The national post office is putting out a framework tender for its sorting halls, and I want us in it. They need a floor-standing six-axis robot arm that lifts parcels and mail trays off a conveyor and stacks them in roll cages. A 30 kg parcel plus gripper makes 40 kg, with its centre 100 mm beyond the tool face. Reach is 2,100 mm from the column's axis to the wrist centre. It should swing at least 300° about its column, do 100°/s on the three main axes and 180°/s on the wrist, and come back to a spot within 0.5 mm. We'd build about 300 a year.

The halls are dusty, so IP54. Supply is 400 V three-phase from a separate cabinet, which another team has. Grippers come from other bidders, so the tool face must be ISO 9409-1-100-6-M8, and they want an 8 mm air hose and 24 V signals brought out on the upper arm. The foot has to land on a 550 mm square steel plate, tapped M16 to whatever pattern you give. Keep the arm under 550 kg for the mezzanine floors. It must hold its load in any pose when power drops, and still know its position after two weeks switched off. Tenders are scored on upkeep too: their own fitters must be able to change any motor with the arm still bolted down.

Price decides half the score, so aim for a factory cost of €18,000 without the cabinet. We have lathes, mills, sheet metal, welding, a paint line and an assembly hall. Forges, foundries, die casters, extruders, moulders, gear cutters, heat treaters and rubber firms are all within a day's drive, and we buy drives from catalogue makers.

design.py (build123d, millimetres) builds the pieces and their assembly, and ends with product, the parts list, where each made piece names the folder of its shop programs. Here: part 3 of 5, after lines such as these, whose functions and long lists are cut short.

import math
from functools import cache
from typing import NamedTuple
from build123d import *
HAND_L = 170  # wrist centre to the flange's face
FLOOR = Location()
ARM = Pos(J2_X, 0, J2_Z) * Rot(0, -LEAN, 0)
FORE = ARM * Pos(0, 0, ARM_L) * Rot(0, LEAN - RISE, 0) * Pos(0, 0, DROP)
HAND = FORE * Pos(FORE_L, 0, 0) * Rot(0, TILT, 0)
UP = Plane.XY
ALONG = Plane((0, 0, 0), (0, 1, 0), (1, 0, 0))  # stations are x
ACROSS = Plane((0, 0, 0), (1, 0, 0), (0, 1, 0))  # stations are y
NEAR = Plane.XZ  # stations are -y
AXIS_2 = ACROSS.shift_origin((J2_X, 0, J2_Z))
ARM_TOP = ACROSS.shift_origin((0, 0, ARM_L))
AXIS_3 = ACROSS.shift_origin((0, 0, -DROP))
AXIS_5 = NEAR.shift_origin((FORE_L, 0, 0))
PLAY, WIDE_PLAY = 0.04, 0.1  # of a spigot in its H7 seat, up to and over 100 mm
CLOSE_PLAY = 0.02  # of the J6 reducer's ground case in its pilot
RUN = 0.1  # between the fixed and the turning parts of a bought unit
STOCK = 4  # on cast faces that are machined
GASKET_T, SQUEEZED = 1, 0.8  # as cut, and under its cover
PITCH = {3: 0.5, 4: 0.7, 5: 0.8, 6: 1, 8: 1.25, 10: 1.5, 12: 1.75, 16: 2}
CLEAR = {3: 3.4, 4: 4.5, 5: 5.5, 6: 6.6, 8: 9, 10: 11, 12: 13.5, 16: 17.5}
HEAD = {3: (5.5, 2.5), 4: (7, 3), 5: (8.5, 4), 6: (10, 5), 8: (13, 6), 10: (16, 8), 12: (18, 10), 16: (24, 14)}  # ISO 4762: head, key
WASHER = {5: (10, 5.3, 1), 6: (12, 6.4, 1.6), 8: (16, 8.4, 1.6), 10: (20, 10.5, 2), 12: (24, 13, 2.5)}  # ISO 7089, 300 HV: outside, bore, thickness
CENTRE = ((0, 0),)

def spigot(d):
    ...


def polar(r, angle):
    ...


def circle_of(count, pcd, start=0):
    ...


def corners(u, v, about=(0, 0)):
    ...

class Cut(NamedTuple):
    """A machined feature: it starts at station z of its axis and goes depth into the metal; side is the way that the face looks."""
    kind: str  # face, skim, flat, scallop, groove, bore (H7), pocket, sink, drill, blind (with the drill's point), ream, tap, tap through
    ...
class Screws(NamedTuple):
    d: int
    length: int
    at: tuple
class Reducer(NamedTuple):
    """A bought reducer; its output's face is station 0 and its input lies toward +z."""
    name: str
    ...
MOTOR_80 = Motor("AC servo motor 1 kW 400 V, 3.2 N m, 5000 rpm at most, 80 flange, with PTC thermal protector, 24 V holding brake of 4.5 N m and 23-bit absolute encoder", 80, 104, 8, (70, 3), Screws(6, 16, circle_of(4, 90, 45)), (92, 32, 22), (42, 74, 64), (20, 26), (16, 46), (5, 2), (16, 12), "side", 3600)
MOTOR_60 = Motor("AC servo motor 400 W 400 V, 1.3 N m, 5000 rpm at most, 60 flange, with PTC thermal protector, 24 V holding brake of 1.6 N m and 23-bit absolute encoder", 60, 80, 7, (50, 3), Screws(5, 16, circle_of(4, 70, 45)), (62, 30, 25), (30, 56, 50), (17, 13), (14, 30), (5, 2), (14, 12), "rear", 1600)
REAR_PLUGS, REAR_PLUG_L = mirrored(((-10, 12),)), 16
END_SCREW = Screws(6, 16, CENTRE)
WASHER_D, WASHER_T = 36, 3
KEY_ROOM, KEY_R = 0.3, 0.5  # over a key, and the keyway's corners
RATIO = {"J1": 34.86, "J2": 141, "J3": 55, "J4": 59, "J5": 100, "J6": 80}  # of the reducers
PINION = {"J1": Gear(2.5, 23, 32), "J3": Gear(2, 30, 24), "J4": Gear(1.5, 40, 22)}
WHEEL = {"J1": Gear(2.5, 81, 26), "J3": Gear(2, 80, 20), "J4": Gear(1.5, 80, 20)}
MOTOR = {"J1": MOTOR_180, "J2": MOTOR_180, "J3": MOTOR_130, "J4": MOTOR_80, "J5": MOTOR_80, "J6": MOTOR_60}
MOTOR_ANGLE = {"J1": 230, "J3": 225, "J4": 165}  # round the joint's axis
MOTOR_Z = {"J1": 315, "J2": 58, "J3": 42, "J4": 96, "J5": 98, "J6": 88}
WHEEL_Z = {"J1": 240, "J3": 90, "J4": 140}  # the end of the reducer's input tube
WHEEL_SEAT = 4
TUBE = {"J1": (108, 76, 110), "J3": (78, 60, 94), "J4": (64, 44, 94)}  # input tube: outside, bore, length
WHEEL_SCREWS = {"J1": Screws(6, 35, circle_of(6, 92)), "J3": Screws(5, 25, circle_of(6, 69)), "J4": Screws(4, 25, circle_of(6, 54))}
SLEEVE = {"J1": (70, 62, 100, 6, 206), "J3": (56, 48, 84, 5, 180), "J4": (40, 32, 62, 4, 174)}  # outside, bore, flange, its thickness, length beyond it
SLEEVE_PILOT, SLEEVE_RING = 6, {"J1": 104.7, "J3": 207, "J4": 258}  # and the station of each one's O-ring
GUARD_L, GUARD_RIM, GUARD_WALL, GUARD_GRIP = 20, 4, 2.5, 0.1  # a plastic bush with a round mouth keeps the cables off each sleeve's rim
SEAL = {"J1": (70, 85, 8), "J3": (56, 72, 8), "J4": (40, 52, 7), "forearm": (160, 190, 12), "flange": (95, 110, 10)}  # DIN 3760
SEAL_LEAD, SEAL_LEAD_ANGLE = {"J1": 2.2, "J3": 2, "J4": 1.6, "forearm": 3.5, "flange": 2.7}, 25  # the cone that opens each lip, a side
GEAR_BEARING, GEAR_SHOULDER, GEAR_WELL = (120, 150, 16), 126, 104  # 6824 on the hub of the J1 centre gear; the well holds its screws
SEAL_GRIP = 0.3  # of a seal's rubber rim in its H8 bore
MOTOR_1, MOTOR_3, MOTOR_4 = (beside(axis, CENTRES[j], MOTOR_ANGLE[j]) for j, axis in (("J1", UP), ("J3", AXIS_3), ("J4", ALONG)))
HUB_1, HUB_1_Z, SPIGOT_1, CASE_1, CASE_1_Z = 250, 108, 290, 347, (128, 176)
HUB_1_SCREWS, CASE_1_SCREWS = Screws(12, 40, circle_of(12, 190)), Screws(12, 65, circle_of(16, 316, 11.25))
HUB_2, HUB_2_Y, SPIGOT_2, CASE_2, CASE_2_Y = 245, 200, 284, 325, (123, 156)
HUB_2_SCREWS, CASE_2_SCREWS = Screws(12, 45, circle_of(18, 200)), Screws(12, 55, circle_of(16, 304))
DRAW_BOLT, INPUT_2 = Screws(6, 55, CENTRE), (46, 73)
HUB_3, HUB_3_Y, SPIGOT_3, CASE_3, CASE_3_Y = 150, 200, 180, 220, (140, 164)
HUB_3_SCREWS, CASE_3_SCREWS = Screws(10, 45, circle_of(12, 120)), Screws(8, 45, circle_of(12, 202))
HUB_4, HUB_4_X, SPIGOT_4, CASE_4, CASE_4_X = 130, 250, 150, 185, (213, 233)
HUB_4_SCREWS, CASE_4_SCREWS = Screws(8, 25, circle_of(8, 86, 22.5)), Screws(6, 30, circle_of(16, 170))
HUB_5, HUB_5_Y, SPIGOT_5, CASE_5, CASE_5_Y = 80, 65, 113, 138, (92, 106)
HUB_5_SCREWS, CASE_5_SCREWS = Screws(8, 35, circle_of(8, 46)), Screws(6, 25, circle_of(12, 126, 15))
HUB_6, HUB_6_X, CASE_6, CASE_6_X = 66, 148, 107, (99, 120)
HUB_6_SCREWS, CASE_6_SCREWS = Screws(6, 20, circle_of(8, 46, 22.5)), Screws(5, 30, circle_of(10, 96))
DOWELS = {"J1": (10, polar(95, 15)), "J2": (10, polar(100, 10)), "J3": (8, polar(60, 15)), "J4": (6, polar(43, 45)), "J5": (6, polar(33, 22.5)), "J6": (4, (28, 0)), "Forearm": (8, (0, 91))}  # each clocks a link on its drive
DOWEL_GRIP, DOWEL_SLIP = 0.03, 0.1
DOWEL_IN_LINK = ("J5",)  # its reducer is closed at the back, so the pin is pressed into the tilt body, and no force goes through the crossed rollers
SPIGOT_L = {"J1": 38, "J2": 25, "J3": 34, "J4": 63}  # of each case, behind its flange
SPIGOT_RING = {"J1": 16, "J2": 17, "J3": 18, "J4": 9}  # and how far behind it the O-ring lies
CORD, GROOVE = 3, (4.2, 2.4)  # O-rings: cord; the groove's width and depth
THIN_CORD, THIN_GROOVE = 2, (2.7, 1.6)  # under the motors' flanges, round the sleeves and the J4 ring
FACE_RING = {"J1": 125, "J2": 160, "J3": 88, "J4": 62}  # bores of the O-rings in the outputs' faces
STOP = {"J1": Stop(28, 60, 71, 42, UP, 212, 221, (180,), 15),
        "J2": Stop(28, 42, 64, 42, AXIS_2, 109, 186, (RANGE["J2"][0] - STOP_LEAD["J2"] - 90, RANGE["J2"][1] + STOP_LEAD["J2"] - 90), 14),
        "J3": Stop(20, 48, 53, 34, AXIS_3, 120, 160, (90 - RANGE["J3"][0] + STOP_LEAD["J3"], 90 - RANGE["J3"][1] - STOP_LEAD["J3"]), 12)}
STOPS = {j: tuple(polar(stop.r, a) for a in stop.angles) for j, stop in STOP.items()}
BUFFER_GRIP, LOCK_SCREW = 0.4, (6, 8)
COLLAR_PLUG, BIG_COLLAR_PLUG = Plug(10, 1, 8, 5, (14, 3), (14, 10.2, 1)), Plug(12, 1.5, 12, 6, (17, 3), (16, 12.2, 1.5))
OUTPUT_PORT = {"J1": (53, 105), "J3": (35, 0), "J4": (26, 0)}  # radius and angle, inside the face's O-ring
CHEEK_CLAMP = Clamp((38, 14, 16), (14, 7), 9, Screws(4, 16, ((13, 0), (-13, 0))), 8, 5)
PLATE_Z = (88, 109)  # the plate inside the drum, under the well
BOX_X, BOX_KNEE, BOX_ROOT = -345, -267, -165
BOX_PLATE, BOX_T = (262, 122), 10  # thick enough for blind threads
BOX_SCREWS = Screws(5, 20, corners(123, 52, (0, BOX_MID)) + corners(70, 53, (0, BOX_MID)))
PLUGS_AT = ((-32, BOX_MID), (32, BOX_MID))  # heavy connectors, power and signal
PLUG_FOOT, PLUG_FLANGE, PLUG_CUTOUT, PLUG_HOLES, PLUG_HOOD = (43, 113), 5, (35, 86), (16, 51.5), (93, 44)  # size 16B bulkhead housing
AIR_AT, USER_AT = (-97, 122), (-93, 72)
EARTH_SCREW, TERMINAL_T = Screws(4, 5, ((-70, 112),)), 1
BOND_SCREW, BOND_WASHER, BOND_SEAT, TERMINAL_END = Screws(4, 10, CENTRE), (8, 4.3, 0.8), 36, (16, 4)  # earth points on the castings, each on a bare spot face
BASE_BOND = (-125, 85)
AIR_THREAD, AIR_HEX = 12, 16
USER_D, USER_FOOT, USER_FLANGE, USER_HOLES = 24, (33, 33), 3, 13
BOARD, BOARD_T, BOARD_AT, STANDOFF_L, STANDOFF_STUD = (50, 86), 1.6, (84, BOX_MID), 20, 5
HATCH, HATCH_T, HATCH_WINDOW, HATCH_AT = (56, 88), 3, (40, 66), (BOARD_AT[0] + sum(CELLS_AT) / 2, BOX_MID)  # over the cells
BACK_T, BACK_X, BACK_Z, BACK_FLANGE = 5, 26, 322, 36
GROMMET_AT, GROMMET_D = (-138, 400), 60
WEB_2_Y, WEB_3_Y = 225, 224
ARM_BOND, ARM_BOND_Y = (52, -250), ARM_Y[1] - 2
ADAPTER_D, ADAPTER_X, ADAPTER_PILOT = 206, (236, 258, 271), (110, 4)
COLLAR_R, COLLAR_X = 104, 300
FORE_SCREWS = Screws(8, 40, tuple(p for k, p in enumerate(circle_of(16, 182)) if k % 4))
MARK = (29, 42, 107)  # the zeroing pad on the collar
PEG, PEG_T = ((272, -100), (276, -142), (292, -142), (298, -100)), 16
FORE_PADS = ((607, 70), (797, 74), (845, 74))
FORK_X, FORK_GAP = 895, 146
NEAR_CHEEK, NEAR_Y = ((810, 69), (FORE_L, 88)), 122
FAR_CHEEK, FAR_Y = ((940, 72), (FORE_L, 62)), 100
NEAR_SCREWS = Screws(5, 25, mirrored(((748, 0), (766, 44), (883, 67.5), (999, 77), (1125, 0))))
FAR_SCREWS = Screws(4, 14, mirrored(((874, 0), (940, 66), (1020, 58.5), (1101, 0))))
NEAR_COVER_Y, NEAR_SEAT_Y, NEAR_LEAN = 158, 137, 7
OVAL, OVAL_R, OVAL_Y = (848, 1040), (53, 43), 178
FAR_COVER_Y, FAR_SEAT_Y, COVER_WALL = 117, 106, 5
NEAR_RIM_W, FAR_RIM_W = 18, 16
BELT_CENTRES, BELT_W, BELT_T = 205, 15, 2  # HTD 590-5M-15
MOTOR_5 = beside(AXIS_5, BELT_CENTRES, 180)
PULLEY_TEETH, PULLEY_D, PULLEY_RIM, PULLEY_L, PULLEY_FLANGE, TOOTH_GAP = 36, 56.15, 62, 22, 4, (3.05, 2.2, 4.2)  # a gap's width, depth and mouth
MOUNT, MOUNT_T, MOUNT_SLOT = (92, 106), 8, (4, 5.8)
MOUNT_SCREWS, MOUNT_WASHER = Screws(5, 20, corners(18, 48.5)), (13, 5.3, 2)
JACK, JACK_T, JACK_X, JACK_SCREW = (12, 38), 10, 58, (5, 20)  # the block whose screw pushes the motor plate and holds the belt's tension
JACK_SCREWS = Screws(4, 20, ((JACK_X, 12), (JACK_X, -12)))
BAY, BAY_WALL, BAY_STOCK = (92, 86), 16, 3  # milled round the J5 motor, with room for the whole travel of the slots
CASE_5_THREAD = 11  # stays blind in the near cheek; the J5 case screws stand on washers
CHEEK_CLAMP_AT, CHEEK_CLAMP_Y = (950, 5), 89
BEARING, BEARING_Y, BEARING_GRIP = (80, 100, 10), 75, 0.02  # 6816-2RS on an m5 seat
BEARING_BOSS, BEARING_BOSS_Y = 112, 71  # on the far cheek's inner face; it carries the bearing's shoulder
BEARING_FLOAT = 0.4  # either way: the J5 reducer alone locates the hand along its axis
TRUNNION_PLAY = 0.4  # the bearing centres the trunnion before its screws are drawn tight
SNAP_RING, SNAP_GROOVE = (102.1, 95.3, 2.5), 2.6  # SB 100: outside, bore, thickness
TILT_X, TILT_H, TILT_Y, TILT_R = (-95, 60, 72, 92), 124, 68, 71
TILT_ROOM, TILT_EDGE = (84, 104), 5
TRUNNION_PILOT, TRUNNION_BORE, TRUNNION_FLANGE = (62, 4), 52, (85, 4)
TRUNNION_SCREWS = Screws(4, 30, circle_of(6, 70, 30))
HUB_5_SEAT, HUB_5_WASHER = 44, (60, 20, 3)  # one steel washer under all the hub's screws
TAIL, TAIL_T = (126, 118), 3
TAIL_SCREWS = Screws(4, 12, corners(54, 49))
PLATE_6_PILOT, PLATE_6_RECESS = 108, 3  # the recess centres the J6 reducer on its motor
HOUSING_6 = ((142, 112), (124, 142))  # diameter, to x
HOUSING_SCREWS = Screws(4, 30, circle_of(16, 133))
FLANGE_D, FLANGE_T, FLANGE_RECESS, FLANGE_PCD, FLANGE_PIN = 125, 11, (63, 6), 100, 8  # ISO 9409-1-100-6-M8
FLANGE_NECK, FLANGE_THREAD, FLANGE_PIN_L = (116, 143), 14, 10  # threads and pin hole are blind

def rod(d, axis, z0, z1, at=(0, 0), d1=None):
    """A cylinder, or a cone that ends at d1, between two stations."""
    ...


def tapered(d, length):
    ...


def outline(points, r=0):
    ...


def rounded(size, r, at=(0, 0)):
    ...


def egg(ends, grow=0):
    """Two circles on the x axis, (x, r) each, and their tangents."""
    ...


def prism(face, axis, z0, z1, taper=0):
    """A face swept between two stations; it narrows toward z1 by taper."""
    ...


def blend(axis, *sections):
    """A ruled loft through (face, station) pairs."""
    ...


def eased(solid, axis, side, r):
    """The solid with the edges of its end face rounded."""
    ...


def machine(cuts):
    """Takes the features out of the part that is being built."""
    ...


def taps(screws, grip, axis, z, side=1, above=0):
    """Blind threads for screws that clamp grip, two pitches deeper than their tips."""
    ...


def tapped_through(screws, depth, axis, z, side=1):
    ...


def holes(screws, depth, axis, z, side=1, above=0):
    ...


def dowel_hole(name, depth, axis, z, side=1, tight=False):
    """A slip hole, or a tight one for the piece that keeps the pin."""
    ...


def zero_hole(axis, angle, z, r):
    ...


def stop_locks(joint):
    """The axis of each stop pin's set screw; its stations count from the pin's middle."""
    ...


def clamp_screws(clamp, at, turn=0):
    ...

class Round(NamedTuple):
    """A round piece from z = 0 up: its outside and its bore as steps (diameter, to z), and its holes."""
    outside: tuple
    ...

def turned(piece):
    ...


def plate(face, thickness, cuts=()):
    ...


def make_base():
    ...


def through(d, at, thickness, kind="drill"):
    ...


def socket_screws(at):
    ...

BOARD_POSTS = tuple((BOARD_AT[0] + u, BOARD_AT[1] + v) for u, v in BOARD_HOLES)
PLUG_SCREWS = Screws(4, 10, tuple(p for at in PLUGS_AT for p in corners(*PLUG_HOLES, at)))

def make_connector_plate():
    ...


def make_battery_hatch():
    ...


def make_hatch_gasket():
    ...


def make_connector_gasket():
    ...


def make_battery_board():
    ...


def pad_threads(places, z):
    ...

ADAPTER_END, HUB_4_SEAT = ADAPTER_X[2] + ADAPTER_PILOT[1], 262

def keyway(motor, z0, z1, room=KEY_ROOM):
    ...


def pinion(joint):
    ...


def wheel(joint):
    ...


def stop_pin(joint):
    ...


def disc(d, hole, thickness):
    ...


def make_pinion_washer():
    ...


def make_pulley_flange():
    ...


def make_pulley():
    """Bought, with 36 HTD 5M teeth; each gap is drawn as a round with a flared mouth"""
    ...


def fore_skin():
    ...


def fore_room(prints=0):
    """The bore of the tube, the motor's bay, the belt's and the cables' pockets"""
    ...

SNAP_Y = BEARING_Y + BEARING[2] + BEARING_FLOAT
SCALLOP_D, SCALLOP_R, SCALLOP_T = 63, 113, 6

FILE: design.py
FORE_CUTS = [
    Cut("face", 2 * MARK[2] + 8, 0, ALONG, ADAPTER_X[2], -1, above=STOCK, inner=ADAPTER_PILOT[0] - 12),
    Cut("bore", ADAPTER_PILOT[0], ADAPTER_PILOT[1] + 1, ALONG, ADAPTER_X[2], -1, inner=ADAPTER_PILOT[0] - 12),
    Cut("scallop", SCALLOP_D, SCALLOP_T, ALONG, COLLAR_X, -1, tuple((u * SCALLOP_R / math.hypot(u, v), v * SCALLOP_R / math.hypot(u, v)) for u, v in FORE_SCREWS.at)),
    holes(FORE_SCREWS, COLLAR_X - ADAPTER_X[2], ALONG, ADAPTER_X[2], -1),
    dowel_hole("Forearm", 12, ALONG, ADAPTER_X[2], -1, tight=True),
    Cut("skim", (420, 200), 0, NEAR, NEAR_Y, at=((940, 0),), above=STOCK),
    Cut("flat", (MOUNT[0] + 6, MOUNT[1] + 5), 0, MOTOR_5, MOTOR_Z["J5"], above=NEAR_Y - MOTOR_Z["J5"]),
    Cut("flat", BAY, BAY_WALL + 2, MOTOR_5, MOTOR_Z["J5"]),
    tapped_through(MOUNT_SCREWS, BAY_WALL, MOTOR_5, MOTOR_Z["J5"]),
    Cut("flat", (2 * JACK_SCREW[1], JACK[1] + 10), 0, MOTOR_5, MOTOR_Z["J5"], at=((JACK_X, 0),), above=STOCK + 2),
    taps(JACK_SCREWS, JACK_T, MOTOR_5, MOTOR_Z["J5"]),
    Cut("pocket", CASE_5 + 3, NEAR_Y - CASE_5_Y[0], AXIS_5, NEAR_Y, inner=BEARING[1] - 16),
    Cut("bore", SPIGOT_5, CASE_5_Y[0] - FORK_GAP / 2 + 1, AXIS_5, CASE_5_Y[0], inner=BEARING[1] - 16),
    Cut("tap", CASE_5_SCREWS.d, CASE_5_THREAD, AXIS_5, CASE_5_Y[0], at=CASE_5_SCREWS.at),
    taps(NEAR_SCREWS, NEAR_SEAT_Y - NEAR_Y, NEAR, NEAR_Y),
    Cut("skim", (280, 170), 0, NEAR, -FAR_Y, -1, ((990, 0),), STOCK),
    Cut("bore", BEARING[1], FAR_Y - BEARING_Y + BEARING_FLOAT, AXIS_5, -FAR_Y, -1, inner=BEARING[1] - 16),
    Cut("pocket", BEARING[1] - 5, BEARING_Y - BEARING_BOSS_Y + 1, AXIS_5, -BEARING_Y, -1, inner=BEARING[1] - 16),
    Cut("groove", SNAP_RING[0], SNAP_GROOVE, AXIS_5, -SNAP_Y - SNAP_GROOVE, -1),
    taps(FAR_SCREWS, FAR_SEAT_Y - FAR_Y, NEAR, -FAR_Y, -1),
    Cut("flat", (CHEEK_CLAMP.size[1] + 16, CHEEK_CLAMP.size[0] + 12), 0, ACROSS, CHEEK_CLAMP_Y, at=(CHEEK_CLAMP_AT,), above=3),
    taps(clamp_screws(CHEEK_CLAMP, CHEEK_CLAMP_AT, 90), CHEEK_CLAMP.grip, ACROSS, CHEEK_CLAMP_Y),
]


FORE_JIG = [Cut("drill", 5, PEG_T, NEAR, PEG_T / 2, at=((284, -130),)), *(pad_threads([(x, 0)], z) for x, z in FORE_PADS),
            zero_hole(ALONG, 0, 286, COLLAR_R), zero_hole(AXIS_5, -90, 105, NEAR_CHEEK[1][1])]


def make_forearm():
    with BuildPart() as part:
        add(fore_skin())
        add(fore_room(), mode=Mode.SUBTRACT)
        machine(FORE_CUTS + FORE_JIG)
    return part.part


NEAR_RIM, FAR_RIM = NEAR_Y + SQUEEZED, FAR_Y + SQUEEZED
oval = lambda r: egg(((OVAL[0], r), (OVAL[1], r)))


@cache
def near_cover_skin():
    with BuildPart() as part:
        add(eased(blend(NEAR, (egg(NEAR_CHEEK), NEAR_RIM - STOCK), (egg(NEAR_CHEEK, -NEAR_LEAN), NEAR_COVER_Y)), NEAR, 1, 4))
        add(eased(blend(NEAR, (oval(OVAL_R[0]), NEAR_COVER_Y), (oval(OVAL_R[1]), OVAL_Y)), NEAR, 1, 6))
    return part.part


@cache
def near_cover_room():
    roof = NEAR_COVER_Y - COVER_WALL - 1
    with BuildPart() as part:
        add(eased(blend(NEAR, (egg(NEAR_CHEEK, -NEAR_RIM_W), NEAR_RIM - STOCK), (egg(NEAR_CHEEK, -NEAR_RIM_W - 2), roof)), NEAR, 1, 4))
        add(eased(blend(NEAR, (oval(OVAL_R[0] - 4), roof), (oval(OVAL_R[1] - 4), OVAL_Y - COVER_WALL)), NEAR, 1, 4))
    return part.part


@cache
def far_cover_skin():
    return eased(blend(NEAR, (egg(FAR_CHEEK), STOCK - FAR_RIM), (egg(FAR_CHEEK, -1), -FAR_COVER_Y)), NEAR, -1, 9)


@cache
def far_cover_room():
    return eased(blend(NEAR, (egg(FAR_CHEEK, -FAR_RIM_W), STOCK - FAR_RIM), (egg(FAR_CHEEK, -FAR_RIM_W - 1), COVER_WALL - FAR_COVER_Y)), NEAR, -1, 3)


NEAR_COVER_CUTS = [Cut("skim", (420, 200), 0, NEAR, NEAR_RIM, -1, ((940, 0),), STOCK), Cut("sink", 14, 0, NEAR, NEAR_SEAT_Y, at=NEAR_SCREWS.at, above=NEAR_COVER_Y - NEAR_SEAT_Y), holes(NEAR_SCREWS, NEAR_SEAT_Y - NEAR_RIM, NEAR, NEAR_RIM, -1)]
FAR_COVER_CUTS = [Cut("skim", (280, 170), 0, NEAR, -FAR_RIM, 1, ((990, 0),), STOCK), Cut("sink", 14, 0, NEAR, -FAR_SEAT_Y, -1, FAR_SCREWS.at, FAR_COVER_Y - FAR_SEAT_Y), holes(FAR_SCREWS, FAR_SEAT_Y - FAR_RIM, NEAR, -FAR_RIM)]


def make_belt_cover():
    with BuildPart() as part:
        add(near_cover_skin())
        add(near_cover_room(), mode=Mode.SUBTRACT)
        machine(NEAR_COVER_CUTS)
    return part.part


def make_cable_cover():
    with BuildPart() as part:
        add(far_cover_skin())
        add(far_cover_room(), mode=Mode.SUBTRACT)
        machine(FAR_COVER_CUTS)
    return part.part


def gasket(cheek, width, screws):
    with BuildPart() as part:
        add(plate(egg(cheek), GASKET_T, [through(CLEAR[screws.d], screws.at, GASKET_T)]))
        add(prism(egg(cheek, -width), UP, 0, GASKET_T), mode=Mode.SUBTRACT)
    return part.part


def make_belt_gasket():
    return gasket(NEAR_CHEEK, 14, NEAR_SCREWS)


def make_cable_gasket():
    return gasket(FAR_CHEEK, 12, FAR_SCREWS)


# ================================================================ hand
def flanked(width, height, r):
    """A rectangle whose upright sides lean in from their middles by the draft."""
    top = tapered(width, height / 2) / 2
    with BuildSketch() as sketch:
        add(outline(((width / 2, 0), (top, height / 2), (-top, height / 2), (-width / 2, 0), (-top, -height / 2), (top, -height / 2))))
        fillet([v for v in sketch.vertices() if v.Y], r)
    return sketch.face()


@cache
def tilt_skin():
    tail, waist, block, front = TILT_X
    with BuildPart() as part:
        add(eased(prism(flanked(2 * TILT_Y - 2, TILT_H, 10), ALONG, tail - STOCK, block), ALONG, 1, TILT_EDGE))
        add(eased(rod(2 * TILT_R, ALONG, waist, front + STOCK), ALONG, -1, 6))
        add(rod(HUB_5 + 28, NEAR, -TILT_Y - STOCK, TILT_Y + STOCK))
    return part.part


@cache
def tilt_room(prints=0):
    """The bay of the J6 motor"""
    tail, waist, _, front = TILT_X
    wide, narrow = rounded(TILT_ROOM, 12), rounded((TILT_ROOM[0],) * 2, 24)
    return blend(ALONG, (wide, tail - STOCK - 1 - prints), (wide, waist - 20), (narrow, waist + 10), (narrow, front + STOCK + 1 + prints))


TILT_CUTS = [
    Cut("face", HUB_5 + 34, 0, NEAR, TILT_Y, above=STOCK),
    Cut("bore", HUB_5, TILT_Y - HUB_5_Y, NEAR, TILT_Y),
    holes(HUB_5_SCREWS, HUB_5_Y - TILT_ROOM[0] / 2, NEAR, HUB_5_Y),
    dowel_hole("J5", 2 * DOWELS["J5"][0], NEAR, HUB_5_Y, tight=True),
    Cut("tap", 3, 6, NEAR, TILT_R, at=((82, 5), (82, -5))),
    Cut("face", HUB_5 + 34, 0, NEAR, -TILT_Y, -1, above=STOCK),
    Cut("bore", TRUNNION_PILOT[0], TILT_Y - TILT_ROOM[0] / 2, NEAR, -TILT_Y, -1),
    Cut("face", TRUNNION_PILOT[0] - 1.5, 0, NEAR, HUB_5_SEAT, -1, above=HUB_5_SEAT - TILT_ROOM[0] / 2),
    taps(TRUNNION_SCREWS, BEARING_Y + BEARING[2] - TILT_Y, NEAR, -TILT_Y, -1),
    Cut("face", 2 * TILT_R + 4, 0, ALONG, TILT_X[3], above=STOCK, inner=TILT_ROOM[0] - 6),
    Cut("bore", PLATE_6_PILOT, TILT_X[3] - MOTOR_Z["J6"] + 1, ALONG, TILT_X[3], inner=TILT_ROOM[0] - 6),
    taps(HOUSING_SCREWS, HOUSING_6[0][1] - TILT_X[3], ALONG, TILT_X[3]),
    Cut("skim", (150, 140), 0, ALONG, TILT_X[0], -1, above=STOCK),
    taps(TAIL_SCREWS, TAIL_T, ALONG, TILT_X[0], -1),
]
TILT_JIG = [zero_hole(NEAR, -90, 53, TILT_H / 2)]


def make_tilt_body():
    with BuildPart() as part:
        add(tilt_skin())
        add(tilt_room(), mode=Mode.SUBTRACT)
        machine(TILT_CUTS + TILT_JIG)
    return part.part


def make_tail_cover():
    return plate(rounded(TAIL, 8), TAIL_T, [through(CLEAR[4], TAIL_SCREWS.at, TAIL_T)])


def make_tail_gasket():
    with BuildPart() as part:
        add(plate(rounded(TAIL, 8), GASKET_T, [through(CLEAR[4], TAIL_SCREWS.at, GASKET_T)]))
        add(prism(rounded(TILT_ROOM, 12), UP, 0, GASKET_T), mode=Mode.SUBTRACT)
    return part.part


TRUNNION_0 = TILT_Y - TRUNNION_PILOT[1]
TRUNNION_L = BEARING_Y + BEARING[2] + TRUNNION_FLANGE[1] - TRUNNION_0
TRUNNION = Round(((TRUNNION_PILOT[0] - TRUNNION_PLAY, TRUNNION_PILOT[1]), (BEARING[0] + BEARING_GRIP, TRUNNION_L - TRUNNION_FLANGE[1]), (TRUNNION_FLANGE[0], TRUNNION_L)), ((TRUNNION_BORE, TRUNNION_L),),
                 (Cut("sink", 8, TRUNNION_FLANGE[1], UP, TRUNNION_L, at=TRUNNION_SCREWS.at), holes(TRUNNION_SCREWS, TRUNNION_L - TRUNNION_PILOT[1], UP, TRUNNION_L)))
PLATE_6_T, HOUSING_0 = CASE_6_X[0] - MOTOR_Z["J6"], CASE_6_X[0] + PLATE_6_RECESS
PLATE_6_L = PLATE_6_T + PLATE_6_RECESS
J6_PLATE = Round(((spigot(PLATE_6_PILOT), TILT_X[3] - MOTOR_Z["J6"]), (HOUSING_6[0][0], PLATE_6_L)), ((MOTOR_60.pilot[0], PLATE_6_T), (CASE_6, PLATE_6_L)),
                 (holes(HOUSING_SCREWS, HOUSING_0 - TILT_X[3], UP, PLATE_6_L), tapped_through(CASE_6_SCREWS, PLATE_6_T, UP, PLATE_6_T), tapped_through(MOTOR_60.screws, PLATE_6_T, UP, PLATE_6_T)))
HOUSING_L = HOUSING_6[-1][1] - HOUSING_0
J6_HOUSING = Round(tuple((d, x - HOUSING_0) for d, x in HOUSING_6), ((CASE_6, 25), (SEAL["flange"][1] - 8, HOUSING_L - SEAL["flange"][2]), (SEAL["flange"][1], HOUSING_L)),
                   (holes(HOUSING_SCREWS, HOUSING_6[0][1] - HOUSING_0, UP, 0, -1), zero_hole(UP, 0, 20, HOUSING_6[1][0] / 2)))
FLANGE_0, FLANGE_SKIRT, HUB_6_SEAT = 127, (86, HUB_6_X - 3), 157.5  # the skirt reaches back over the reducer's nose into the seal
FLANGE_L = HAND_L - FLANGE_0
TOOL_FLANGE = Round(((SEAL["flange"][0], FLANGE_NECK[1] - FLANGE_0), (FLANGE_NECK[0], FLANGE_L - FLANGE_T), (FLANGE_D, FLANGE_L)),
                    ((FLANGE_SKIRT[0], FLANGE_SKIRT[1] - FLANGE_0), (HUB_6, HUB_6_X - FLANGE_0), (20, FLANGE_L - FLANGE_RECESS[1]), (FLANGE_RECESS[0], FLANGE_L)),
                    (Cut("sink", 11, HAND_L - FLANGE_RECESS[1] - HUB_6_SEAT, UP, FLANGE_L - FLANGE_RECESS[1], at=HUB_6_SCREWS.at), holes(HUB_6_SCREWS, HUB_6_SEAT - HUB_6_X, UP, HUB_6_SEAT - FLANGE_0),
                     Cut("tap", 8, FLANGE_THREAD, UP, FLANGE_L, at=circle_of(6, FLANGE_PCD, 30)), Cut("ream", FLANGE_PIN, FLANGE_PIN_L, UP, FLANGE_L, at=((FLANGE_PCD / 2, 0),)),
                     dowel_hole("J6", HAND_L - FLANGE_RECESS[1] - HUB_6_X + 1, UP, FLANGE_L - FLANGE_RECESS[1]), zero_hole(UP, 0, 23, FLANGE_NECK[0] / 2)), (-1, SEAL_LEAD["flange"]))


def make_trunnion():
    return turned(TRUNNION)


def make_j6_plate():
    return turned(J6_PLATE)


def make_j6_housing():
    return turned(J6_HOUSING)


def make_tool_flange():
    return turned(TOOL_FLANGE)


def seat(axis, z, side=1, turn=0, at=(0, 0)):
    """The place of a piece whose z = 0 lies at that station, and whose +z looks toward side."""
    way = axis.from_local_coords((*polar(1, turn), 0)) - axis.origin
    return Plane(axis.from_local_coords((*at, z)), way, axis.z_dir * side).location


def gasket_seat(axis, z, side=1, at=(0, 0)):
    """A gasket on a face that looks toward side; it is drawn as cut, in the middle of its gap."""
    return seat(axis, z + (side * SQUEEZED - GASKET_T) / 2, at=at)


def octagon(motor):
    reach = math.hypot(*motor.screws.at[0]) - HEAD[motor.screws.d][0] / 2 - 1
    with BuildSketch() as sketch:
        Rectangle(motor.frame, motor.frame)
        Rectangle(2 * reach, 2 * reach, rotation=45, mode=Mode.INTERSECT)
    return sketch.face()


def plug_place(motor, k):
    """The mouth of the power (0) or encoder (1) plug, and the way that its cable comes in."""
    z, d = -sum(motor.lengths[:k + 1]) - motor.lengths[k + 1] / 2, motor.plugs[k]
    if motor.outlet == "rear":
        return (*REAR_PLUGS[k], -sum(motor.lengths) - REAR_PLUG_L), (0, 0, 1)
    if motor.outlet == "flange":
        return (motor.frame / 2 + d / 2 + 2, (1 - 2 * k) * (motor.plugs[0] / 2 + 2), z + motor.lengths[k + 1] / 2 - 2), (0, 0, -1)
    return (motor.frame / 2 + 11, 0, z), (-1, 0, 0)


def motor_ring(motor):
    return round(motor.pilot[0]) + 4


@cache
def motor_stator(motor):
    with BuildPart() as part:
        with BuildSketch():
            Rectangle(motor.frame, motor.frame)
            Circle(motor.corner / 2, mode=Mode.INTERSECT)
        extrude(amount=-motor.flange)
        add([prism(octagon(motor), UP, -motor.flange, -motor.lengths[0]), rod(spigot(motor.pilot[0]), UP, 0, motor.pilot[1])])
        add([rod(motor.collar[0] + RUN, UP, motor.pilot[1], -motor.lengths[0]), rod(motor.rounds[0] + 1, UP, -motor.flange - 4, 10 - motor.lengths[0])], mode=Mode.SUBTRACT)
        groove = motor_ring(motor) + 2 * THIN_CORD
        add(tube(groove, groove - 2 * THIN_GROOVE[0], -THIN_GROOVE[1], 0), mode=Mode.SUBTRACT)
        machine([holes(motor.screws, motor.flange, UP, 0)])
    return part.part


@cache
def motor_cap(motor, k):
    """The brake (0) or the encoder (1), with the plugs that it carries."""
    top, length, d = -sum(motor.lengths[:k + 1]), motor.lengths[k + 1], motor.plugs[k]
    (x, y, z), _ = plug_place(motor, k)
    with BuildPart() as part:
        add(eased(rod(motor.rounds[k + 1], UP, top, top - length), UP, -1, 2))
        if motor.outlet == "flange":
            add([rod(d - 4, ALONG, 0, x, (y, top - length / 2)), rod(d, UP, z, top - length + 2, (x, y))])
        elif motor.outlet == "side":
            add(rod(d, ALONG, 0, x, (y, z)))
        elif k:
            add([rod(size, UP, top - length, z, at) for size, at in zip(motor.plugs, REAR_PLUGS)])
        add(rod(motor.collar[0] + RUN, UP, top, top - (12 if k else length)), mode=Mode.SUBTRACT)
    return part.part


def keyed_end(motor, z):
    """A motor's shaft end from station z on, with its key."""
    length = motor.shaft[1] - motor.collar[1]
    return [rod(motor.shaft[0] - 0.02, UP, z, z + length), keyway(motor, z + 1, z + length - 1, -KEY_ROOM)]


def end_thread(z):
    return Cut("tap", END_SCREW.d, END_SCREW.length, UP, z)


@cache
def motor_rotor(motor):
    with BuildPart() as part:
        add([rod(motor.collar[0], UP, -sum(motor.lengths[:2]) - 10, motor.collar[1]), rod(motor.rounds[0], UP, -motor.flange - 4 - RUN, 10 + RUN - motor.lengths[0]), *keyed_end(motor, motor.collar[1])])
        machine([end_thread(motor.shaft[1])])
    return part.part


REDUCER = {
    "J1": Reducer("hollow cycloidal reducer, size 200C, 1960 N m, with main bearings, and centre gear shaft on one bearing", (HUB_1, 110), (10, (SPIGOT_1, 20), (CASE_1, 68), (SPIGOT_1, 68 + SPIGOT_L["J1"])), ((TUBE["J1"][0] + RUN, 110),), (21000, 31000, 3700)),
    "J2": Reducer("two-stage cycloidal reducer, size 320E, 3136 N m, with main bearings and input gear", (HUB_2, 102), (25, (SPIGOT_2 - 2, 44), (CASE_2, 77), (SPIGOT_2, 77 + SPIGOT_L["J2"])), ((INPUT_2[0] + RUN, 102),), (14500, 29000, 800)),
    "J3": Reducer("hollow cycloidal reducer, size 220, 1100 N m, with roller bearings, and input shaft on two bearings", (HUB_3, 94), (8, (SPIGOT_3, 36), (CASE_3, 60), (SPIGOT_3, 60 + SPIGOT_L["J3"])),
                  ((SLEEVE["J3"][0] + 2, 15.9), (TUBE["J3"][0] + RUN, 94)), (6400, 8600, 1500)),
    "J4": Reducer("hollow cycloidal reducer, size 185, 540 N m, with main bearings for 1850 N m of tilt, and input shaft on two bearings", (HUB_4, 100), (15, (SPIGOT_4, 17), (CASE_4, 37), (SPIGOT_4, 37 + SPIGOT_L["J4"])),
                  ((SLEEVE["J4"][0] + 2, 15.9), (TUBE["J4"][0] + RUN, 100)), (3500, 7700, 1300)),
    "J5": Reducer("strain wave reducer, size 32, 178 N m, with crossed roller bearing and input shaft", (HUB_5, 50), (11, (SPIGOT_5, 27), (CASE_5, 41), (110, 55)), ((12, 22), (60 + RUN, 50)), (2400, 1200, 500)),
    "J6": Reducer("strain wave reducer, size 25, 82 N m, with crossed roller bearing and Oldham coupling", (HUB_6, 46), (5, (84, 28), (CASE_6, 49)), ((12, 18), (60 + RUN, 46)), (900, 400, 200)),
}
CASE_SCREWS = {"J1": CASE_1_SCREWS, "J2": CASE_2_SCREWS, "J3": CASE_3_SCREWS, "J4": CASE_4_SCREWS, "J5": CASE_5_SCREWS, "J6": CASE_6_SCREWS}
HUB_SCREWS = {"J1": (HUB_1_SCREWS, HUB_1_Z - PLATE_Z[0]), "J2": (HUB_2_SCREWS, WEB_2_Y - HUB_2_Y), "J3": (HUB_3_SCREWS, WEB_3_Y - HUB_3_Y),
              "J4": (HUB_4_SCREWS, HUB_4_SEAT - HUB_4_X), "J5": (HUB_5_SCREWS, HUB_5_Y - HUB_5_SEAT + HUB_5_WASHER[2]), "J6": (HUB_6_SCREWS, HUB_6_SEAT - HUB_6_X)}  # with their grips
HUB_THREADS = {j: [taps(screws, grip, UP, 0, -1)] for j, (screws, grip) in HUB_SCREWS.items()}
HUB_THREADS["J6"].append(Cut("tap through", BIG_COLLAR_PLUG.d, REDUCER["J6"].bore[0][1], UP, 0, -1, fine=BIG_COLLAR_PLUG.pitch))
TUBE_THREADS = {j: taps(WHEEL_SCREWS[j], WHEEL[j].width - WHEEL_SEAT, UP, TUBE[j][2]) for j in TUBE}
RACE = 8  # how far the output's bearing collar stands out, on the diameter
WAVE_D = 60


def race_span(joint):
    _, (_, z0), (_, z1), *_ = REDUCER[joint].case
    return z0 + 3, z1 - 6


def tube(d, bore, z0, z1):
    return rod(d, UP, z0, z1).cut(rod(bore, UP, z0, z1))


def spigot_ring(joint):
    """Bore and station of the O-ring on the case's spigot."""
    (_, flange), (d, _) = REDUCER[joint].case[-2:]
    return d - 5, flange + SPIGOT_RING[joint]


def input_bearings(joint):
    """The stations between which each bearing of the input tube lies."""
    length = REDUCER[joint].hub[1]
    return [(length - 16, length - 6), (20, 30)][:1 if joint == "J1" else 2]


@cache
def reducer_case(joint):
    (hub, length), (start, *steps) = REDUCER[joint].hub, REDUCER[joint].case
    low, high = race_span(joint)
    with BuildPart() as part:
        add(turned(Round(tuple((d - CLOSE_PLAY if joint == "J6" else spigot(d), z - start) for d, z in steps))).moved(Pos(0, 0, start)))
        add([rod(hub + RUN, UP, 0, length + RUN if joint == "J5" else 200), rod(hub + RACE + RUN, UP, low - RUN, high + RUN), rod(MOTOR_80.collar[0] + RUN, UP, 0, 200)], mode=Mode.SUBTRACT)
        if joint in FACE_RING:
            z = spigot_ring(joint)[1]
            add(tube(steps[-1][0] + 1, steps[-1][0] - 2 * GROOVE[1], z - GROOVE[0] / 2, z + GROOVE[0] / 2), mode=Mode.SUBTRACT)
        machine([holes(CASE_SCREWS[joint], steps[1][1] - steps[0][1], UP, steps[1][1])])
    return part.part


@cache
def reducer_output(joint):
    hub, length = REDUCER[joint].hub
    with BuildPart() as part:
        add([turned(Round(((spigot(hub), length),))), rod(hub + RACE, UP, *race_span(joint))])
        add([rod(d, UP, z0, z1) for (d, z1), (_, z0) in zip(REDUCER[joint].bore, ((0, 0), *REDUCER[joint].bore))], mode=Mode.SUBTRACT)
        if joint in FACE_RING:
            add(tube(FACE_RING[joint] + 2 * CORD, FACE_RING[joint] + 2 * (CORD - GROOVE[0]), 0, GROOVE[1]), mode=Mode.SUBTRACT)
        if joint in TUBE:
            add([rod(TUBE[joint][0] + RACE + RUN, UP, z0 - RUN, z1 + RUN) for z0, z1 in input_bearings(joint)], mode=Mode.SUBTRACT)
        if joint in ("J3", "J4"):  # the mouth of its grease way from the discs
            add(rod(4, UP, 0, 12, polar(*OUTPUT_PORT[joint])), mode=Mode.SUBTRACT)
        d, (u, v) = DOWELS[joint]
        machine([HUB_THREADS[joint][0], Cut("ream", d + DOWEL_SLIP if joint in DOWEL_IN_LINK else d - DOWEL_GRIP, 2 * d, UP, 0, -1, ((u, v * DRIVE[joint][2]),))])
    return part.part


PULLEY_Y = MOTOR_Z["J5"] + MOTOR_80.collar[1]
WAVE_6_L = MOTOR_60.shaft[1] - MOTOR_60.collar[1] + 4


@cache
def reducer_input(joint):
    with BuildPart() as part:
        if joint in TUBE:
            d, bore, length = TUBE[joint]
            start = abs(WHEEL_Z[joint] - DRIVE[joint][1]) - length
            add([turned(Round(((d - PLAY, length),), ((bore, length),), (TUBE_THREADS[joint],))), *(tube(d + RACE, d - 2, z0 - start, z1 - start) for z0, z1 in input_bearings(joint))])
        elif joint == "J5":
            shoulder = PULLEY_Y - HUB_5_Y
            add([rod(WAVE_D, UP, 22 + RUN, REDUCER[joint].hub[1]), rod(MOTOR_80.collar[0], UP, 30, shoulder), *keyed_end(MOTOR_80, shoulder)])
            machine([end_thread(shoulder + MOTOR_80.shaft[1] - MOTOR_80.collar[1])])
        else:
            motor, (d, length) = MOTOR[joint], INPUT_2 if joint == "J2" else (WAVE_D, WAVE_6_L)
            socket = motor.shaft[1] - motor.collar[1] + 0.5
            add(rod(d, UP, 0, length))
            add([rod(motor.shaft[0], UP, 0, socket), keyway(motor, 0, socket), rod(CLEAR[END_SCREW.d], UP, 0, length)], mode=Mode.SUBTRACT)
    return part.part


@cache
def cap_screw(d, length):
    """ISO 4762"""
    head, key = HEAD[d]
    with BuildPart() as part:
        add([rod(head, UP, 0, d), rod(d, UP, 0, -length)])
        with BuildSketch(Plane.XY.offset(d)):
            RegularPolygon(key / 2, 6, major_radius=False)
        extrude(amount=-d / 2, mode=Mode.SUBTRACT)
    return part.part


@cache
def set_screw(d, length):
    """ISO 4026"""
    with BuildPart() as part:
        add(rod(d, UP, 0, -length))
        with BuildSketch():
            RegularPolygon(d / 4, 6, major_radius=False)
        extrude(amount=-d / 2.5, mode=Mode.SUBTRACT)
    return part.part


@cache
def grease_plug(plug):
    """The underside of its collar, or the top of a taper plug, lies at z = 0."""
    top = plug.collar[1] if plug.collar else 0
    with BuildPart() as part:
        add(rod(plug.d, UP, 0, -plug.length))
        if plug.collar:
            add(rod(plug.collar[0], UP, 0, top))
        with BuildSketch(Plane.XY.offset(top)):
            RegularPolygon(plug.key / 2, 6, major_radius=False)
        extrude(amount=-plug.key, mode=Mode.SUBTRACT)
    return part.part


def o_ring(bore, cord):
    return Solid.make_torus((bore + cord) / 2, cord / 2)


def lip_seal(shaft, d, width):
    r, d = shaft / 2, d + SEAL_GRIP
    with BuildPart() as part:
        with BuildSketch(Plane.XZ):
            add(outline(((d / 2, 0), (d / 2, width), (r + 0.6, width), (r + 0.6, width / 2), (r - 0.15, 2), (r + 0.6, 0.5), (r + 2.2, 0.5), (r + 2.2, width - 2), (d / 2 - 1.8, width - 2), (d / 2 - 1.8, 0))))
        revolve(axis=Axis.Z)
    return part.part


def gear_bearing(outer):  # its balls are drawn as a collar on the inner ring
    bore, d, width = GEAR_BEARING
    race, gap = (bore + d) / 2, RUN * outer
    inner = tube(race + gap, bore, 0, width) + tube(race + RACE + gap, bore, width / 4 - gap, 3 * width / 4 + gap)
    return disc(d, race, width) - inner if outer else inner


def make_snap_ring():
    return disc(*SNAP_RING).cut(prism(rounded((20, 18), 1, (SNAP_RING[0] / 2, 0)), UP, 0, SNAP_RING[2]))


def make_earth_lug():
    with BuildPart() as part:
        add(plate(egg(((0, 5.5), (10, 3.5))), TERMINAL_T))
        add(rod(6, UP, TERMINAL_T, 10, (10, 0)))
        machine([through(CLEAR[EARTH_SCREW.d], CENTRE, TERMINAL_T)])
    return part.part


def make_ring_terminal():
    end, high = TERMINAL_END
    with BuildPart() as part:
        add([plate(egg(((0, 4.5), (end - 5, 2.5))), TERMINAL_T), rod(2 * high - 1, ALONG, end - 9, end, (0, high))])
        machine([through(CLEAR[BOND_SCREW.d], CENTRE, TERMINAL_T)])
    return part.part


def cable_guard(joint):
    """Its collar stands on z = 0."""
    d, bore = SLEEVE[joint][0] / 2 - SEAL_LEAD[joint], SLEEVE[joint][1] / 2
    with BuildPart() as part:
        with BuildSketch(Plane.XZ) as section:
            add(outline(((bore - GUARD_WALL, -GUARD_L), (bore - 0.5, -GUARD_L), (bore + GUARD_GRIP / 2, 2 - GUARD_L), (bore + GUARD_GRIP / 2, 0), (d, 0), (d, GUARD_RIM), (bore - GUARD_WALL, GUARD_RIM))))
            fillet(section.vertices().group_by(Axis.Y)[-1].sort_by(Axis.X)[0], GUARD_RIM)
        revolve(axis=Axis.Z)
    return part.part


def make_belt():  # without its teeth
    loop = lambda r: prism(egg(((0, r), (BELT_CENTRES, r))), UP, 0, BELT_W)
    return loop(PULLEY_D / 2 + BELT_T).cut(loop(PULLEY_D / 2))

def make_heavy_connector():
    with BuildPart() as part:
        add([prism(rounded(PLUG_FOOT, 4), UP, 0, PLUG_FLANGE), prism(rounded((PLUG_FOOT[0], PLUG_HOOD[0]), 5), UP, PLUG_FLANGE, PLUG_HOOD[1]), rod(24, ACROSS, 30, 57, (0, -26)), prism(rounded((PLUG_CUTOUT[0] - 1, PLUG_CUTOUT[1] - 1), 3), UP, 0, -18)])
        add(rod(20, ACROSS, 57, 48, (0, -26)), mode=Mode.SUBTRACT)
        machine([through(CLEAR[4], corners(*PLUG_HOLES), PLUG_FLANGE)])
    return part.part


def make_heavy_connector_gasket():
    return plate(rounded(PLUG_FOOT, 4), GASKET_T, [through(CLEAR[4], corners(*PLUG_HOLES), GASKET_T)]).cut(prism(rounded(PLUG_CUTOUT, 3), UP, 0, GASKET_T))


def make_socket_gasket():
    return plate(rounded(USER_FOOT, 3), GASKET_T, [through(USER_D + 0.5, CENTRE, GASKET_T), through(CLEAR[3], socket_screws((0, 0)).at, GASKET_T)])


def make_air_fitting():
    with BuildPart() as part:
        with BuildSketch():
            RegularPolygon(AIR_HEX / 2, 6, major_radius=False)
        extrude(amount=7)
        add([rod(14, UP, 7, 19), rod(AIR_THREAD, UP, 0, -12)])
        add(rod(8, UP, 19, -12), mode=Mode.SUBTRACT)
    return part.part


def make_user_socket():
    with BuildPart() as part:
        add([prism(rounded(USER_FOOT, 3), UP, 0, USER_FLANGE), rod(27, UP, USER_FLANGE, 20), rod(USER_D, UP, 0, -16)])
        add(rod(22, UP, 20, 9), mode=Mode.SUBTRACT)
        machine([through(CLEAR[3], socket_screws((0, 0)).at, USER_FLANGE)])
    return part.part


SPACER_THREAD = Cut("tap", 3, 6, UP, STANDOFF_L)


def make_spacer():
    with BuildPart() as part:
        with BuildSketch():
            RegularPolygon(2.75, 6, major_radius=False)
        extrude(amount=STANDOFF_L)
        add(rod(3, UP, 0, -STANDOFF_STUD))
        machine([SPACER_THREAD])
    return part.part


def make_grommet():
    return turned(Round(((GROMMET_D + 5, 2), (GROMMET_D, 2 + BACK_T), (GROMMET_D + 5, 4 + BACK_T)), ((GROMMET_D - 8, 4 + BACK_T),)))


def cable_clamp(clamp):  # its two halves and their rubber liner are one body
    (*foot, height), (wide, high), screws = clamp.size, clamp.bore, clamp.screws
    with BuildPart() as part:
        add(plate(rounded(foot, 3), height, [through(CLEAR[screws.d], screws.at, height)]))
        if clamp.grip < height:
            machine([Cut("sink", HEAD[screws.d][0] + 1, height - clamp.grip, UP, height, at=screws.at)])
        with BuildSketch(Plane.XZ):
            with Locations((0, clamp.middle)):
                SlotOverall(wide, high) if wide > high else Circle(high / 2)
        extrude(amount=foot[1], both=True, mode=Mode.SUBTRACT)
    return part.part


# ================================================================ the parts list: each piece with its shape, body and places
PAINT, STEEL, ZINC, BLACK, RUBBER = "light grey paint", "steel", "zinc steel", "blackened steel", "black rubber"
IRON, CAST_AL, BAR_AL, SHEET, GEAR_STEEL, C45, NBR = "ductile iron", "aluminium A356", "aluminium 6061-T6", "steel DC01", "case-hardening steel 16MnCr5", "steel C45", "rubber NBR"
PLATE_STEEL = "mild steel S235"
FRAME = {"base": FLOOR, "turret": FLOOR, "lower arm": ARM, "elbow": FORE, "forearm": FORE, "tilt body": HAND, "flange": HAND}
CARRIER = {"J1": "turret", "J2": "turret", "J3": "elbow", "J4": "elbow", "J5": "forearm", "J6": "tilt body"}  # of each motor
FRAME |= {f"{j} {part}": FRAME[body] for j, body in CARRIER.items() for part in ("rotor", "input")}
PIECES, SHAPE, PLACES = {}, {}, {}


def threads(cuts):
    return [{"male": False, "d": c.d, "pitch": c.pitch, "from": list(c.axis.from_local_coords((*p, c.z))), "to": list(c.axis.from_local_coords((*p, c.z - c.side * c.depth)))}
            for c in cuts if c.kind.startswith("tap") for p in c.at]


def stud(d, z0, z1, fine=0):
    return [{"male": True, "d": d, "pitch": fine or PITCH[d], "from": [0, 0, z0], "to": [0, 0, z1]}]


def listed(name, shape, body, places, **facts):
    """Enters copies of a piece, placed in the frame of their body."""
    PIECES.setdefault(name, facts)
    SHAPE.setdefault(name, shape)
    PLACES.setdefault(name, []).extend((body, FRAME[body] * place) for place in (places if isinstance(places, list) else [places]))


def made(name, shape, body, places, material, finish, **facts):
    listed(name, shape, body, places, folder=name.lower().replace(" ", "_"), material=material, finish=finish, **facts)


def bought(name, shape, body, places, title, material, finish, grams, **facts):
    listed(name, shape, body, places, bought=title, material=material, finish=finish, grams=grams, **facts)


def screwed(name, screws, body, axis, z, side=1, turn=0, washers=False):
    spun = Plane(seat(axis, 0, 1, turn))
    if washers:
        listed(name.replace("screw", "washer"), lambda: disc(*WASHER[screws.d]), body, [seat(spun, z, side, at=p) for p in screws.at], bought=f"ISO7089 M{screws.d}", finish=ZINC)
        z += side * WASHER[screws.d][2]
    listed(name, lambda: cap_screw(screws.d, screws.length), body, [seat(spun, z, side, at=p) for p in screws.at], bought=f"ISO4762 M{screws.d}x{screws.length}", finish=ZINC)


def plugged(name, body, axis, z, side=1, at=CENTRE, plug=COLLAR_PLUG):
    if plug.collar:
        bought(f"{name} ring", lambda: disc(*plug.ring), body, [seat(axis, z, side, at=p) for p in at], f"sealing ring DIN 7603 A {plug.d} x {plug.ring[0]}", "copper", "copper", round(plug.ring[2] * plug.d / 15, 1))
        z += side * plug.ring[2]
    title = f"screw plug {'with collar DIN 908' if plug.collar else 'with taper thread DIN 906'} M{plug.d}x{plug.pitch:g}"
    bought(name, lambda: grease_plug(plug), body, [seat(axis, z, side, at=p) for p in at], title, "free-cutting steel 11SMnPb30", ZINC,
           round(plug.d ** 2 * (plug.length + 5 * bool(plug.collar)) / 180), threads=stud(plug.d, 0, -plug.length, plug.pitch))


def ringed(name, bore, cord, body, place):
    listed(name, lambda: o_ring(bore, cord), body, place, bought=f"ORING {bore}x{cord}")


def dowelled(name, body, axis, z, side, sunk):
    """A pin of three diameters' length, sunk so far behind the face at z that looks toward side."""
    d, at = DOWELS[name]
    listed(f"{name} dowel", lambda: turned(Round(((d, 3 * d),))), body, seat(axis, z - side * sunk, side, at=at), bought=f"ISO2338 {d}x{3 * d}", finish=STEEL)


def sealed(name, size, body, place):
    bought(name, lambda: lip_seal(*size), body, place, "shaft seal DIN 3760 A {}x{}x{} NBR".format(*size), NBR, RUBBER, round(size[1] * size[2] / 25))


def buffered(joint, body):
    stop, (d, length) = STOP[joint], LOCK_SCREW
    made(f"{joint} stop pin", lambda: turned(stop_pin(joint)), body, [seat(stop.axis, stop.z - stop.socket, at=p) for p in STOPS[joint]], "alloy steel 42CrMo4", BLACK)
    bought(f"{joint} buffer", lambda: disc(stop.buffer, stop.d - BUFFER_GRIP, stop.height), body, [seat(stop.axis, stop.z, at=p) for p in STOPS[joint]],
           f"polyurethane tube {stop.buffer} x {stop.d} x {stop.height}, 95 Shore A", "TPU", "black plastic", round((stop.buffer ** 2 - stop.d ** 2) * stop.height / 1000))
    listed(f"{joint} stop screw", lambda: set_screw(d, length), body, [seat(axis, spigot(stop.d) / 2 + length) for axis in stop_locks(joint)], bought=f"ISO4026 M{d}x{length}", finish=ZINC)


def clamped(name, clamp, body, axis, z, places, side=1, turn=0):
    bought(f"{name} clamp", lambda: cable_clamp(clamp), body, [seat(axis, z, side, turn, p) for p in places],
           f"two-part cable clamp for {clamp.bore[1]} mm, whose rubber liner closes to {clamp.closed} mm", "PA6", "black plastic", round(math.prod(clamp.size) / 1400))
    for p in places:
        screwed(f"{name} clamp screw", clamp_screws(clamp, p, turn), body, axis, z + side * clamp.grip, side)


def guarded(joint, body, *places):
    _, bore, *_ = SLEEVE[joint]
    bought(f"{joint} cable guard", lambda: cable_guard(joint), body, list(places), f"flanged cable bush {bore} x {bore - 2 * GUARD_WALL:g} x {GUARD_L} with rounded mouth", "acetal (POM)", "white plastic", round(bore / 4))


BOND = {"Base": ("base", UP, PLATE_Z[0], -1, 215, BASE_BOND), "Arm": ("lower arm", ACROSS, ARM_BOND_Y, 1, 115, ARM_BOND)}  # body, axis, station, side, turn and place of each earth terminal


def bonded(name):
    body, axis, z, side, turn, at = BOND[name]
    bought(f"{name} earth lug", make_ring_terminal, body, seat(axis, z, side, turn, at), "ring terminal M4 for 4 mm2, protective earth", "copper", "nickel", 2)
    bought(f"{name} earth washer", lambda: disc(*BOND_WASHER), body, seat(axis, z + side * TERMINAL_T, side, at=at), "serrated lock washer DIN 6798 A 4.3", "spring steel", ZINC, 0.2)
    screwed(f"{name} earth screw", BOND_SCREW._replace(at=(at,)), body, axis, z + side * (TERMINAL_T + BOND_WASHER[2]), side)


def panel_fittings(where, body, axis, z, side, air, user):
    bought(f"{where} air seal", lambda: disc(AIR_HEX, AIR_THREAD, GASKET_T), body, [gasket_seat(axis, z, side, p) for p in air], "sealing ring M12", NBR, RUBBER, 0.1)
    bought(f"{where} socket gasket", make_socket_gasket, body, gasket_seat(axis, z, side, user), "flange gasket of the round socket", NBR, RUBBER, 1)
    z += side * SQUEEZED
    bought(f"{where} air fitting", make_air_fitting, body, [seat(axis, z, side, at=p) for p in air], "bulkhead air fitting M12, 10 bar, for 8 mm hose at both ends", "brass C360", "nickel", 25, threads=stud(AIR_THREAD, 0, -12))
    bought(f"{where} user socket", make_user_socket, body, seat(axis, z, side, at=user), "round flange socket, 24 poles, 24 V 2 A", BAR_AL, "nickel", 45)
    screwed(f"{where} socket screw", socket_screws(user), body, axis, z + side * USER_FLANGE, side)


# Each drive: the joint's axis, the station and side of the reducer's output, the bodies of its case and output, the motor's axis, side and turn.
DRIVE = {"J1": (UP, HUB_1_Z, 1, "turret", "base", MOTOR_1, -1, -90), "J2": (AXIS_2, HUB_2_Y, -1, "turret", "lower arm", AXIS_2, 1, 90), "J3": (AXIS_3, HUB_3_Y, -1, "elbow", "lower arm", MOTOR_3, 1, 180),
         "J4": (ALONG, HUB_4_X, -1, "elbow", "forearm", MOTOR_4, 1, 0), "J5": (AXIS_5, HUB_5_Y, 1, "forearm", "tilt body", MOTOR_5, 1, 180), "J6": (ALONG, HUB_6_X, -1, "tilt body", "flange", ALONG, 1, 0)}
OUTPUT_AXIS = {"J1": UP, "J2": ACROSS, "J3": ARM_TOP, "J4": ALONG, "J5": NEAR, "J6": ALONG}  # the joint's axis in the frame of its output
MOTOR_SEAT = {j: seat(d[5], MOTOR_Z[j], d[6], d[7]) for j, d in DRIVE.items()}


def list_drive(j):
    axis, face, side, case_body, hub_body, motor_axis, motor_side, motor_turn = DRIVE[j]
    motor, reducer, title = MOTOR[j], REDUCER[j], f"{REDUCER[j].name}, {RATIO[j]}:1"
    at_hub, rotor, spindle = seat(OUTPUT_AXIS[j], face, side), f"{j} rotor", f"{j} input" if j in (*TUBE, "J5") else f"{j} rotor"
    shoulder = MOTOR_Z[j] + motor_side * motor.collar[1]
    on_shaft = seat(motor_axis, shoulder, motor_side, 180 / PINION[j].teeth if j in PINION else 0)
    for part, shape, share, finish in (("stator", lambda: motor_stator(motor), 0.55, "black paint"), ("brake", lambda: motor_cap(motor, 0), 0.17, "dark grey paint"), ("encoder", lambda: motor_cap(motor, 1), 0.03, "red plastic")):
        bought(f"{j} motor {part}", shape, case_body, MOTOR_SEAT[j], motor.name, C45, finish, round(share * motor.grams))
    bought(f"{j} motor rotor", lambda: motor_rotor(motor), rotor, on_shaft * Pos(0, 0, -motor.collar[1]), motor.name, C45, STEEL, round(0.25 * motor.grams), threads=threads([end_thread(motor.shaft[1])]))
    screwed(f"{j} motor screw", motor.screws, case_body, motor_axis, MOTOR_Z[j] - motor_side * motor.flange, -motor_side)
    bought(f"{j} reducer case", lambda: reducer_case(j), case_body, seat(axis, face, side), title, "bearing steel 100Cr6", STEEL, reducer.grams[0])
    bought(f"{j} reducer output", lambda: reducer_output(j), hub_body, at_hub, title, "bearing steel 100Cr6", STEEL, reducer.grams[1], threads=threads(HUB_THREADS[j]))
    heads = 1 if j == "J5" else -1
    screwed(f"{j} case screw", CASE_SCREWS[j], case_body, axis, face + side * reducer.case[1 + (heads > 0)][1], side * heads, washers=j == "J5")
    screwed(f"{j} hub screw", HUB_SCREWS[j][0], hub_body, OUTPUT_AXIS[j], face - side * HUB_SCREWS[j][1], -side, washers=j in ("J2", "J3"))
    dowelled(j, hub_body, OUTPUT_AXIS[j], face, side if j in DOWEL_IN_LINK else -side, 2 * DOWELS[j][0])
    if j in FACE_RING:
        bore, z = spigot_ring(j)
        ringed(f"{j} spigot ring", bore, CORD, case_body, seat(axis, face + side * z))
        ringed(f"{j} face ring", FACE_RING[j], CORD, hub_body, at_hub * Pos(0, 0, GROOVE[1] / 2))
    if j != "J5":
        ringed(f"{j} motor ring", motor_ring(motor), THIN_CORD, case_body, MOTOR_SEAT[j] * Pos(0, 0, -THIN_GROOVE[1] / 2))
    if j in TUBE:
        turn, width = MOTOR_ANGLE[j], PINION[j].width
        ringed(f"{j} sleeve ring", SLEEVE[j][0], THIN_CORD, hub_body, seat(OUTPUT_AXIS[j], SLEEVE_RING[j]))
        place, own = seat(axis, WHEEL_Z[j] - side * TUBE[j][2], side, turn), threads([TUBE_THREADS[j]])
        made(f"{j} centre gear", lambda: wheel(j), spindle, seat(axis, WHEEL_Z[j] - side * WHEEL_SEAT, side, turn), GEAR_STEEL, STEEL)
        screwed(f"{j} gear screw", WHEEL_SCREWS[j], spindle, axis, WHEEL_Z[j] + side * (WHEEL[j].width - WHEEL_SEAT), side, turn)
        made(f"{j} pinion", lambda: pinion(j), rotor, on_shaft, GEAR_STEEL, STEEL)
        made("Pinion washer", make_pinion_washer, rotor, on_shaft * Pos(0, 0, width), PLATE_STEEL, BLACK)
        screwed(f"{j} shaft screw", END_SCREW, rotor, motor_axis, shoulder + motor_side * (width + WASHER_T), motor_side)
    elif j == "J5":
        place, own = seat(axis, face), threads([end_thread(PULLEY_Y - HUB_5_Y + motor.shaft[1] - motor.collar[1])])
        for name, body, shaft in (("J5 shaft screw", rotor, motor_axis), ("J5 pulley screw", spindle, axis)):
            bought("Pulley", make_pulley, body, seat(shaft, PULLEY_Y), f"timing pulley HTD {PULLEY_TEETH}-5M-{BELT_W}, hobbed, one flange, bore {motor.shaft[0]} H7 with keyway", BAR_AL, "aluminium", 135)
            made("Pulley flange", make_pulley_flange, body, seat(shaft, PULLEY_Y + PULLEY_L), PLATE_STEEL, ZINC)
            screwed(name, END_SCREW, body, shaft, PULLEY_Y + PULLEY_L + WASHER_T)
    else:
        place, own = on_shaft, []
        screwed(f"{j} shaft screw", DRAW_BOLT if j == "J2" else END_SCREW, rotor, motor_axis, shoulder + (INPUT_2[1] if j == "J2" else WAVE_6_L))
    bought(f"{j} reducer input", lambda: reducer_input(j), spindle, place, title, "bearing steel 100Cr6", STEEL, reducer.grams[2], threads=own)


for joint in DRIVE:
    list_drive(joint)
for place in BOND:
    bonded(place)

PLATE_X = BOX_X - SQUEEZED - BOX_T  # the connector plate's outer face
FITTING_X = PLATE_X - SQUEEZED
BOARD_SEAT = seat(ALONG, BOX_X - SQUEEZED + STANDOFF_L + BOARD_T, -1, at=BOARD_AT)  # its cells look at the hatch
made("Base", make_base, "base", FLOOR, IRON, PAINT)
made("Connector gasket", make_connector_gasket, "base", gasket_seat(ALONG, BOX_X, -1), NBR, RUBBER)
made("Connector plate", make_connector_plate, "base", seat(ALONG, PLATE_X), PLATE_STEEL, PAINT)
screwed("Connector plate screw", BOX_SCREWS, "base", ALONG, PLATE_X, -1)
bought("Heavy connector gasket", make_heavy_connector_gasket, "base", [gasket_seat(ALONG, PLATE_X, -1, p) for p in PLUGS_AT], "flange gasket, size 16B", NBR, RUBBER, 2)
for use, inserts, plug_at in zip(("Power", "Signal"), ("40 x 16 A and earth, 500 V", "72 x 10 A and earth, 250 V"), PLUGS_AT):
    bought(f"{use} connector", make_heavy_connector, "base", seat(ALONG, FITTING_X, -1, 180, plug_at), f"heavy-duty connector, size 16B, bulkhead housing with side-entry hood, {inserts}", "aluminium A380", PAINT, 450)
screwed("Connector screw", PLUG_SCREWS, "base", ALONG, FITTING_X - PLUG_FLANGE, -1)
panel_fittings("Base", "base", ALONG, PLATE_X, -1, [AIR_AT], USER_AT)
bought("Earth lug", make_earth_lug, "base", seat(ALONG, BOX_X - SQUEEZED, turn=90, at=EARTH_SCREW.at[0]), "flag ring terminal M4 for 4 mm2, protective earth", "copper", "nickel", 3)
screwed("Earth screw", EARTH_SCREW, "base", ALONG, BOX_X - SQUEEZED + TERMINAL_T)
bought("Board spacer", make_spacer, "base", [seat(ALONG, BOX_X - SQUEEZED, at=p) for p in BOARD_POSTS], f"hexagon spacer M3 x {STANDOFF_L}, male and female", "brass C360", "brass", 4, threads=threads([SPACER_THREAD]) + stud(3, 0, -STANDOFF_STUD))
made("Battery board", make_battery_board, "base", BOARD_SEAT, "FR4", "green plastic")
screwed("Board screw", Screws(3, 6, BOARD_POSTS), "base", ALONG, BOX_X - SQUEEZED + STANDOFF_L + BOARD_T)
made("Hatch gasket", make_hatch_gasket, "base", gasket_seat(ALONG, PLATE_X, -1), NBR, RUBBER)
made("Battery hatch", make_battery_hatch, "base", seat(ALONG, FITTING_X - HATCH_T), SHEET, PAINT)
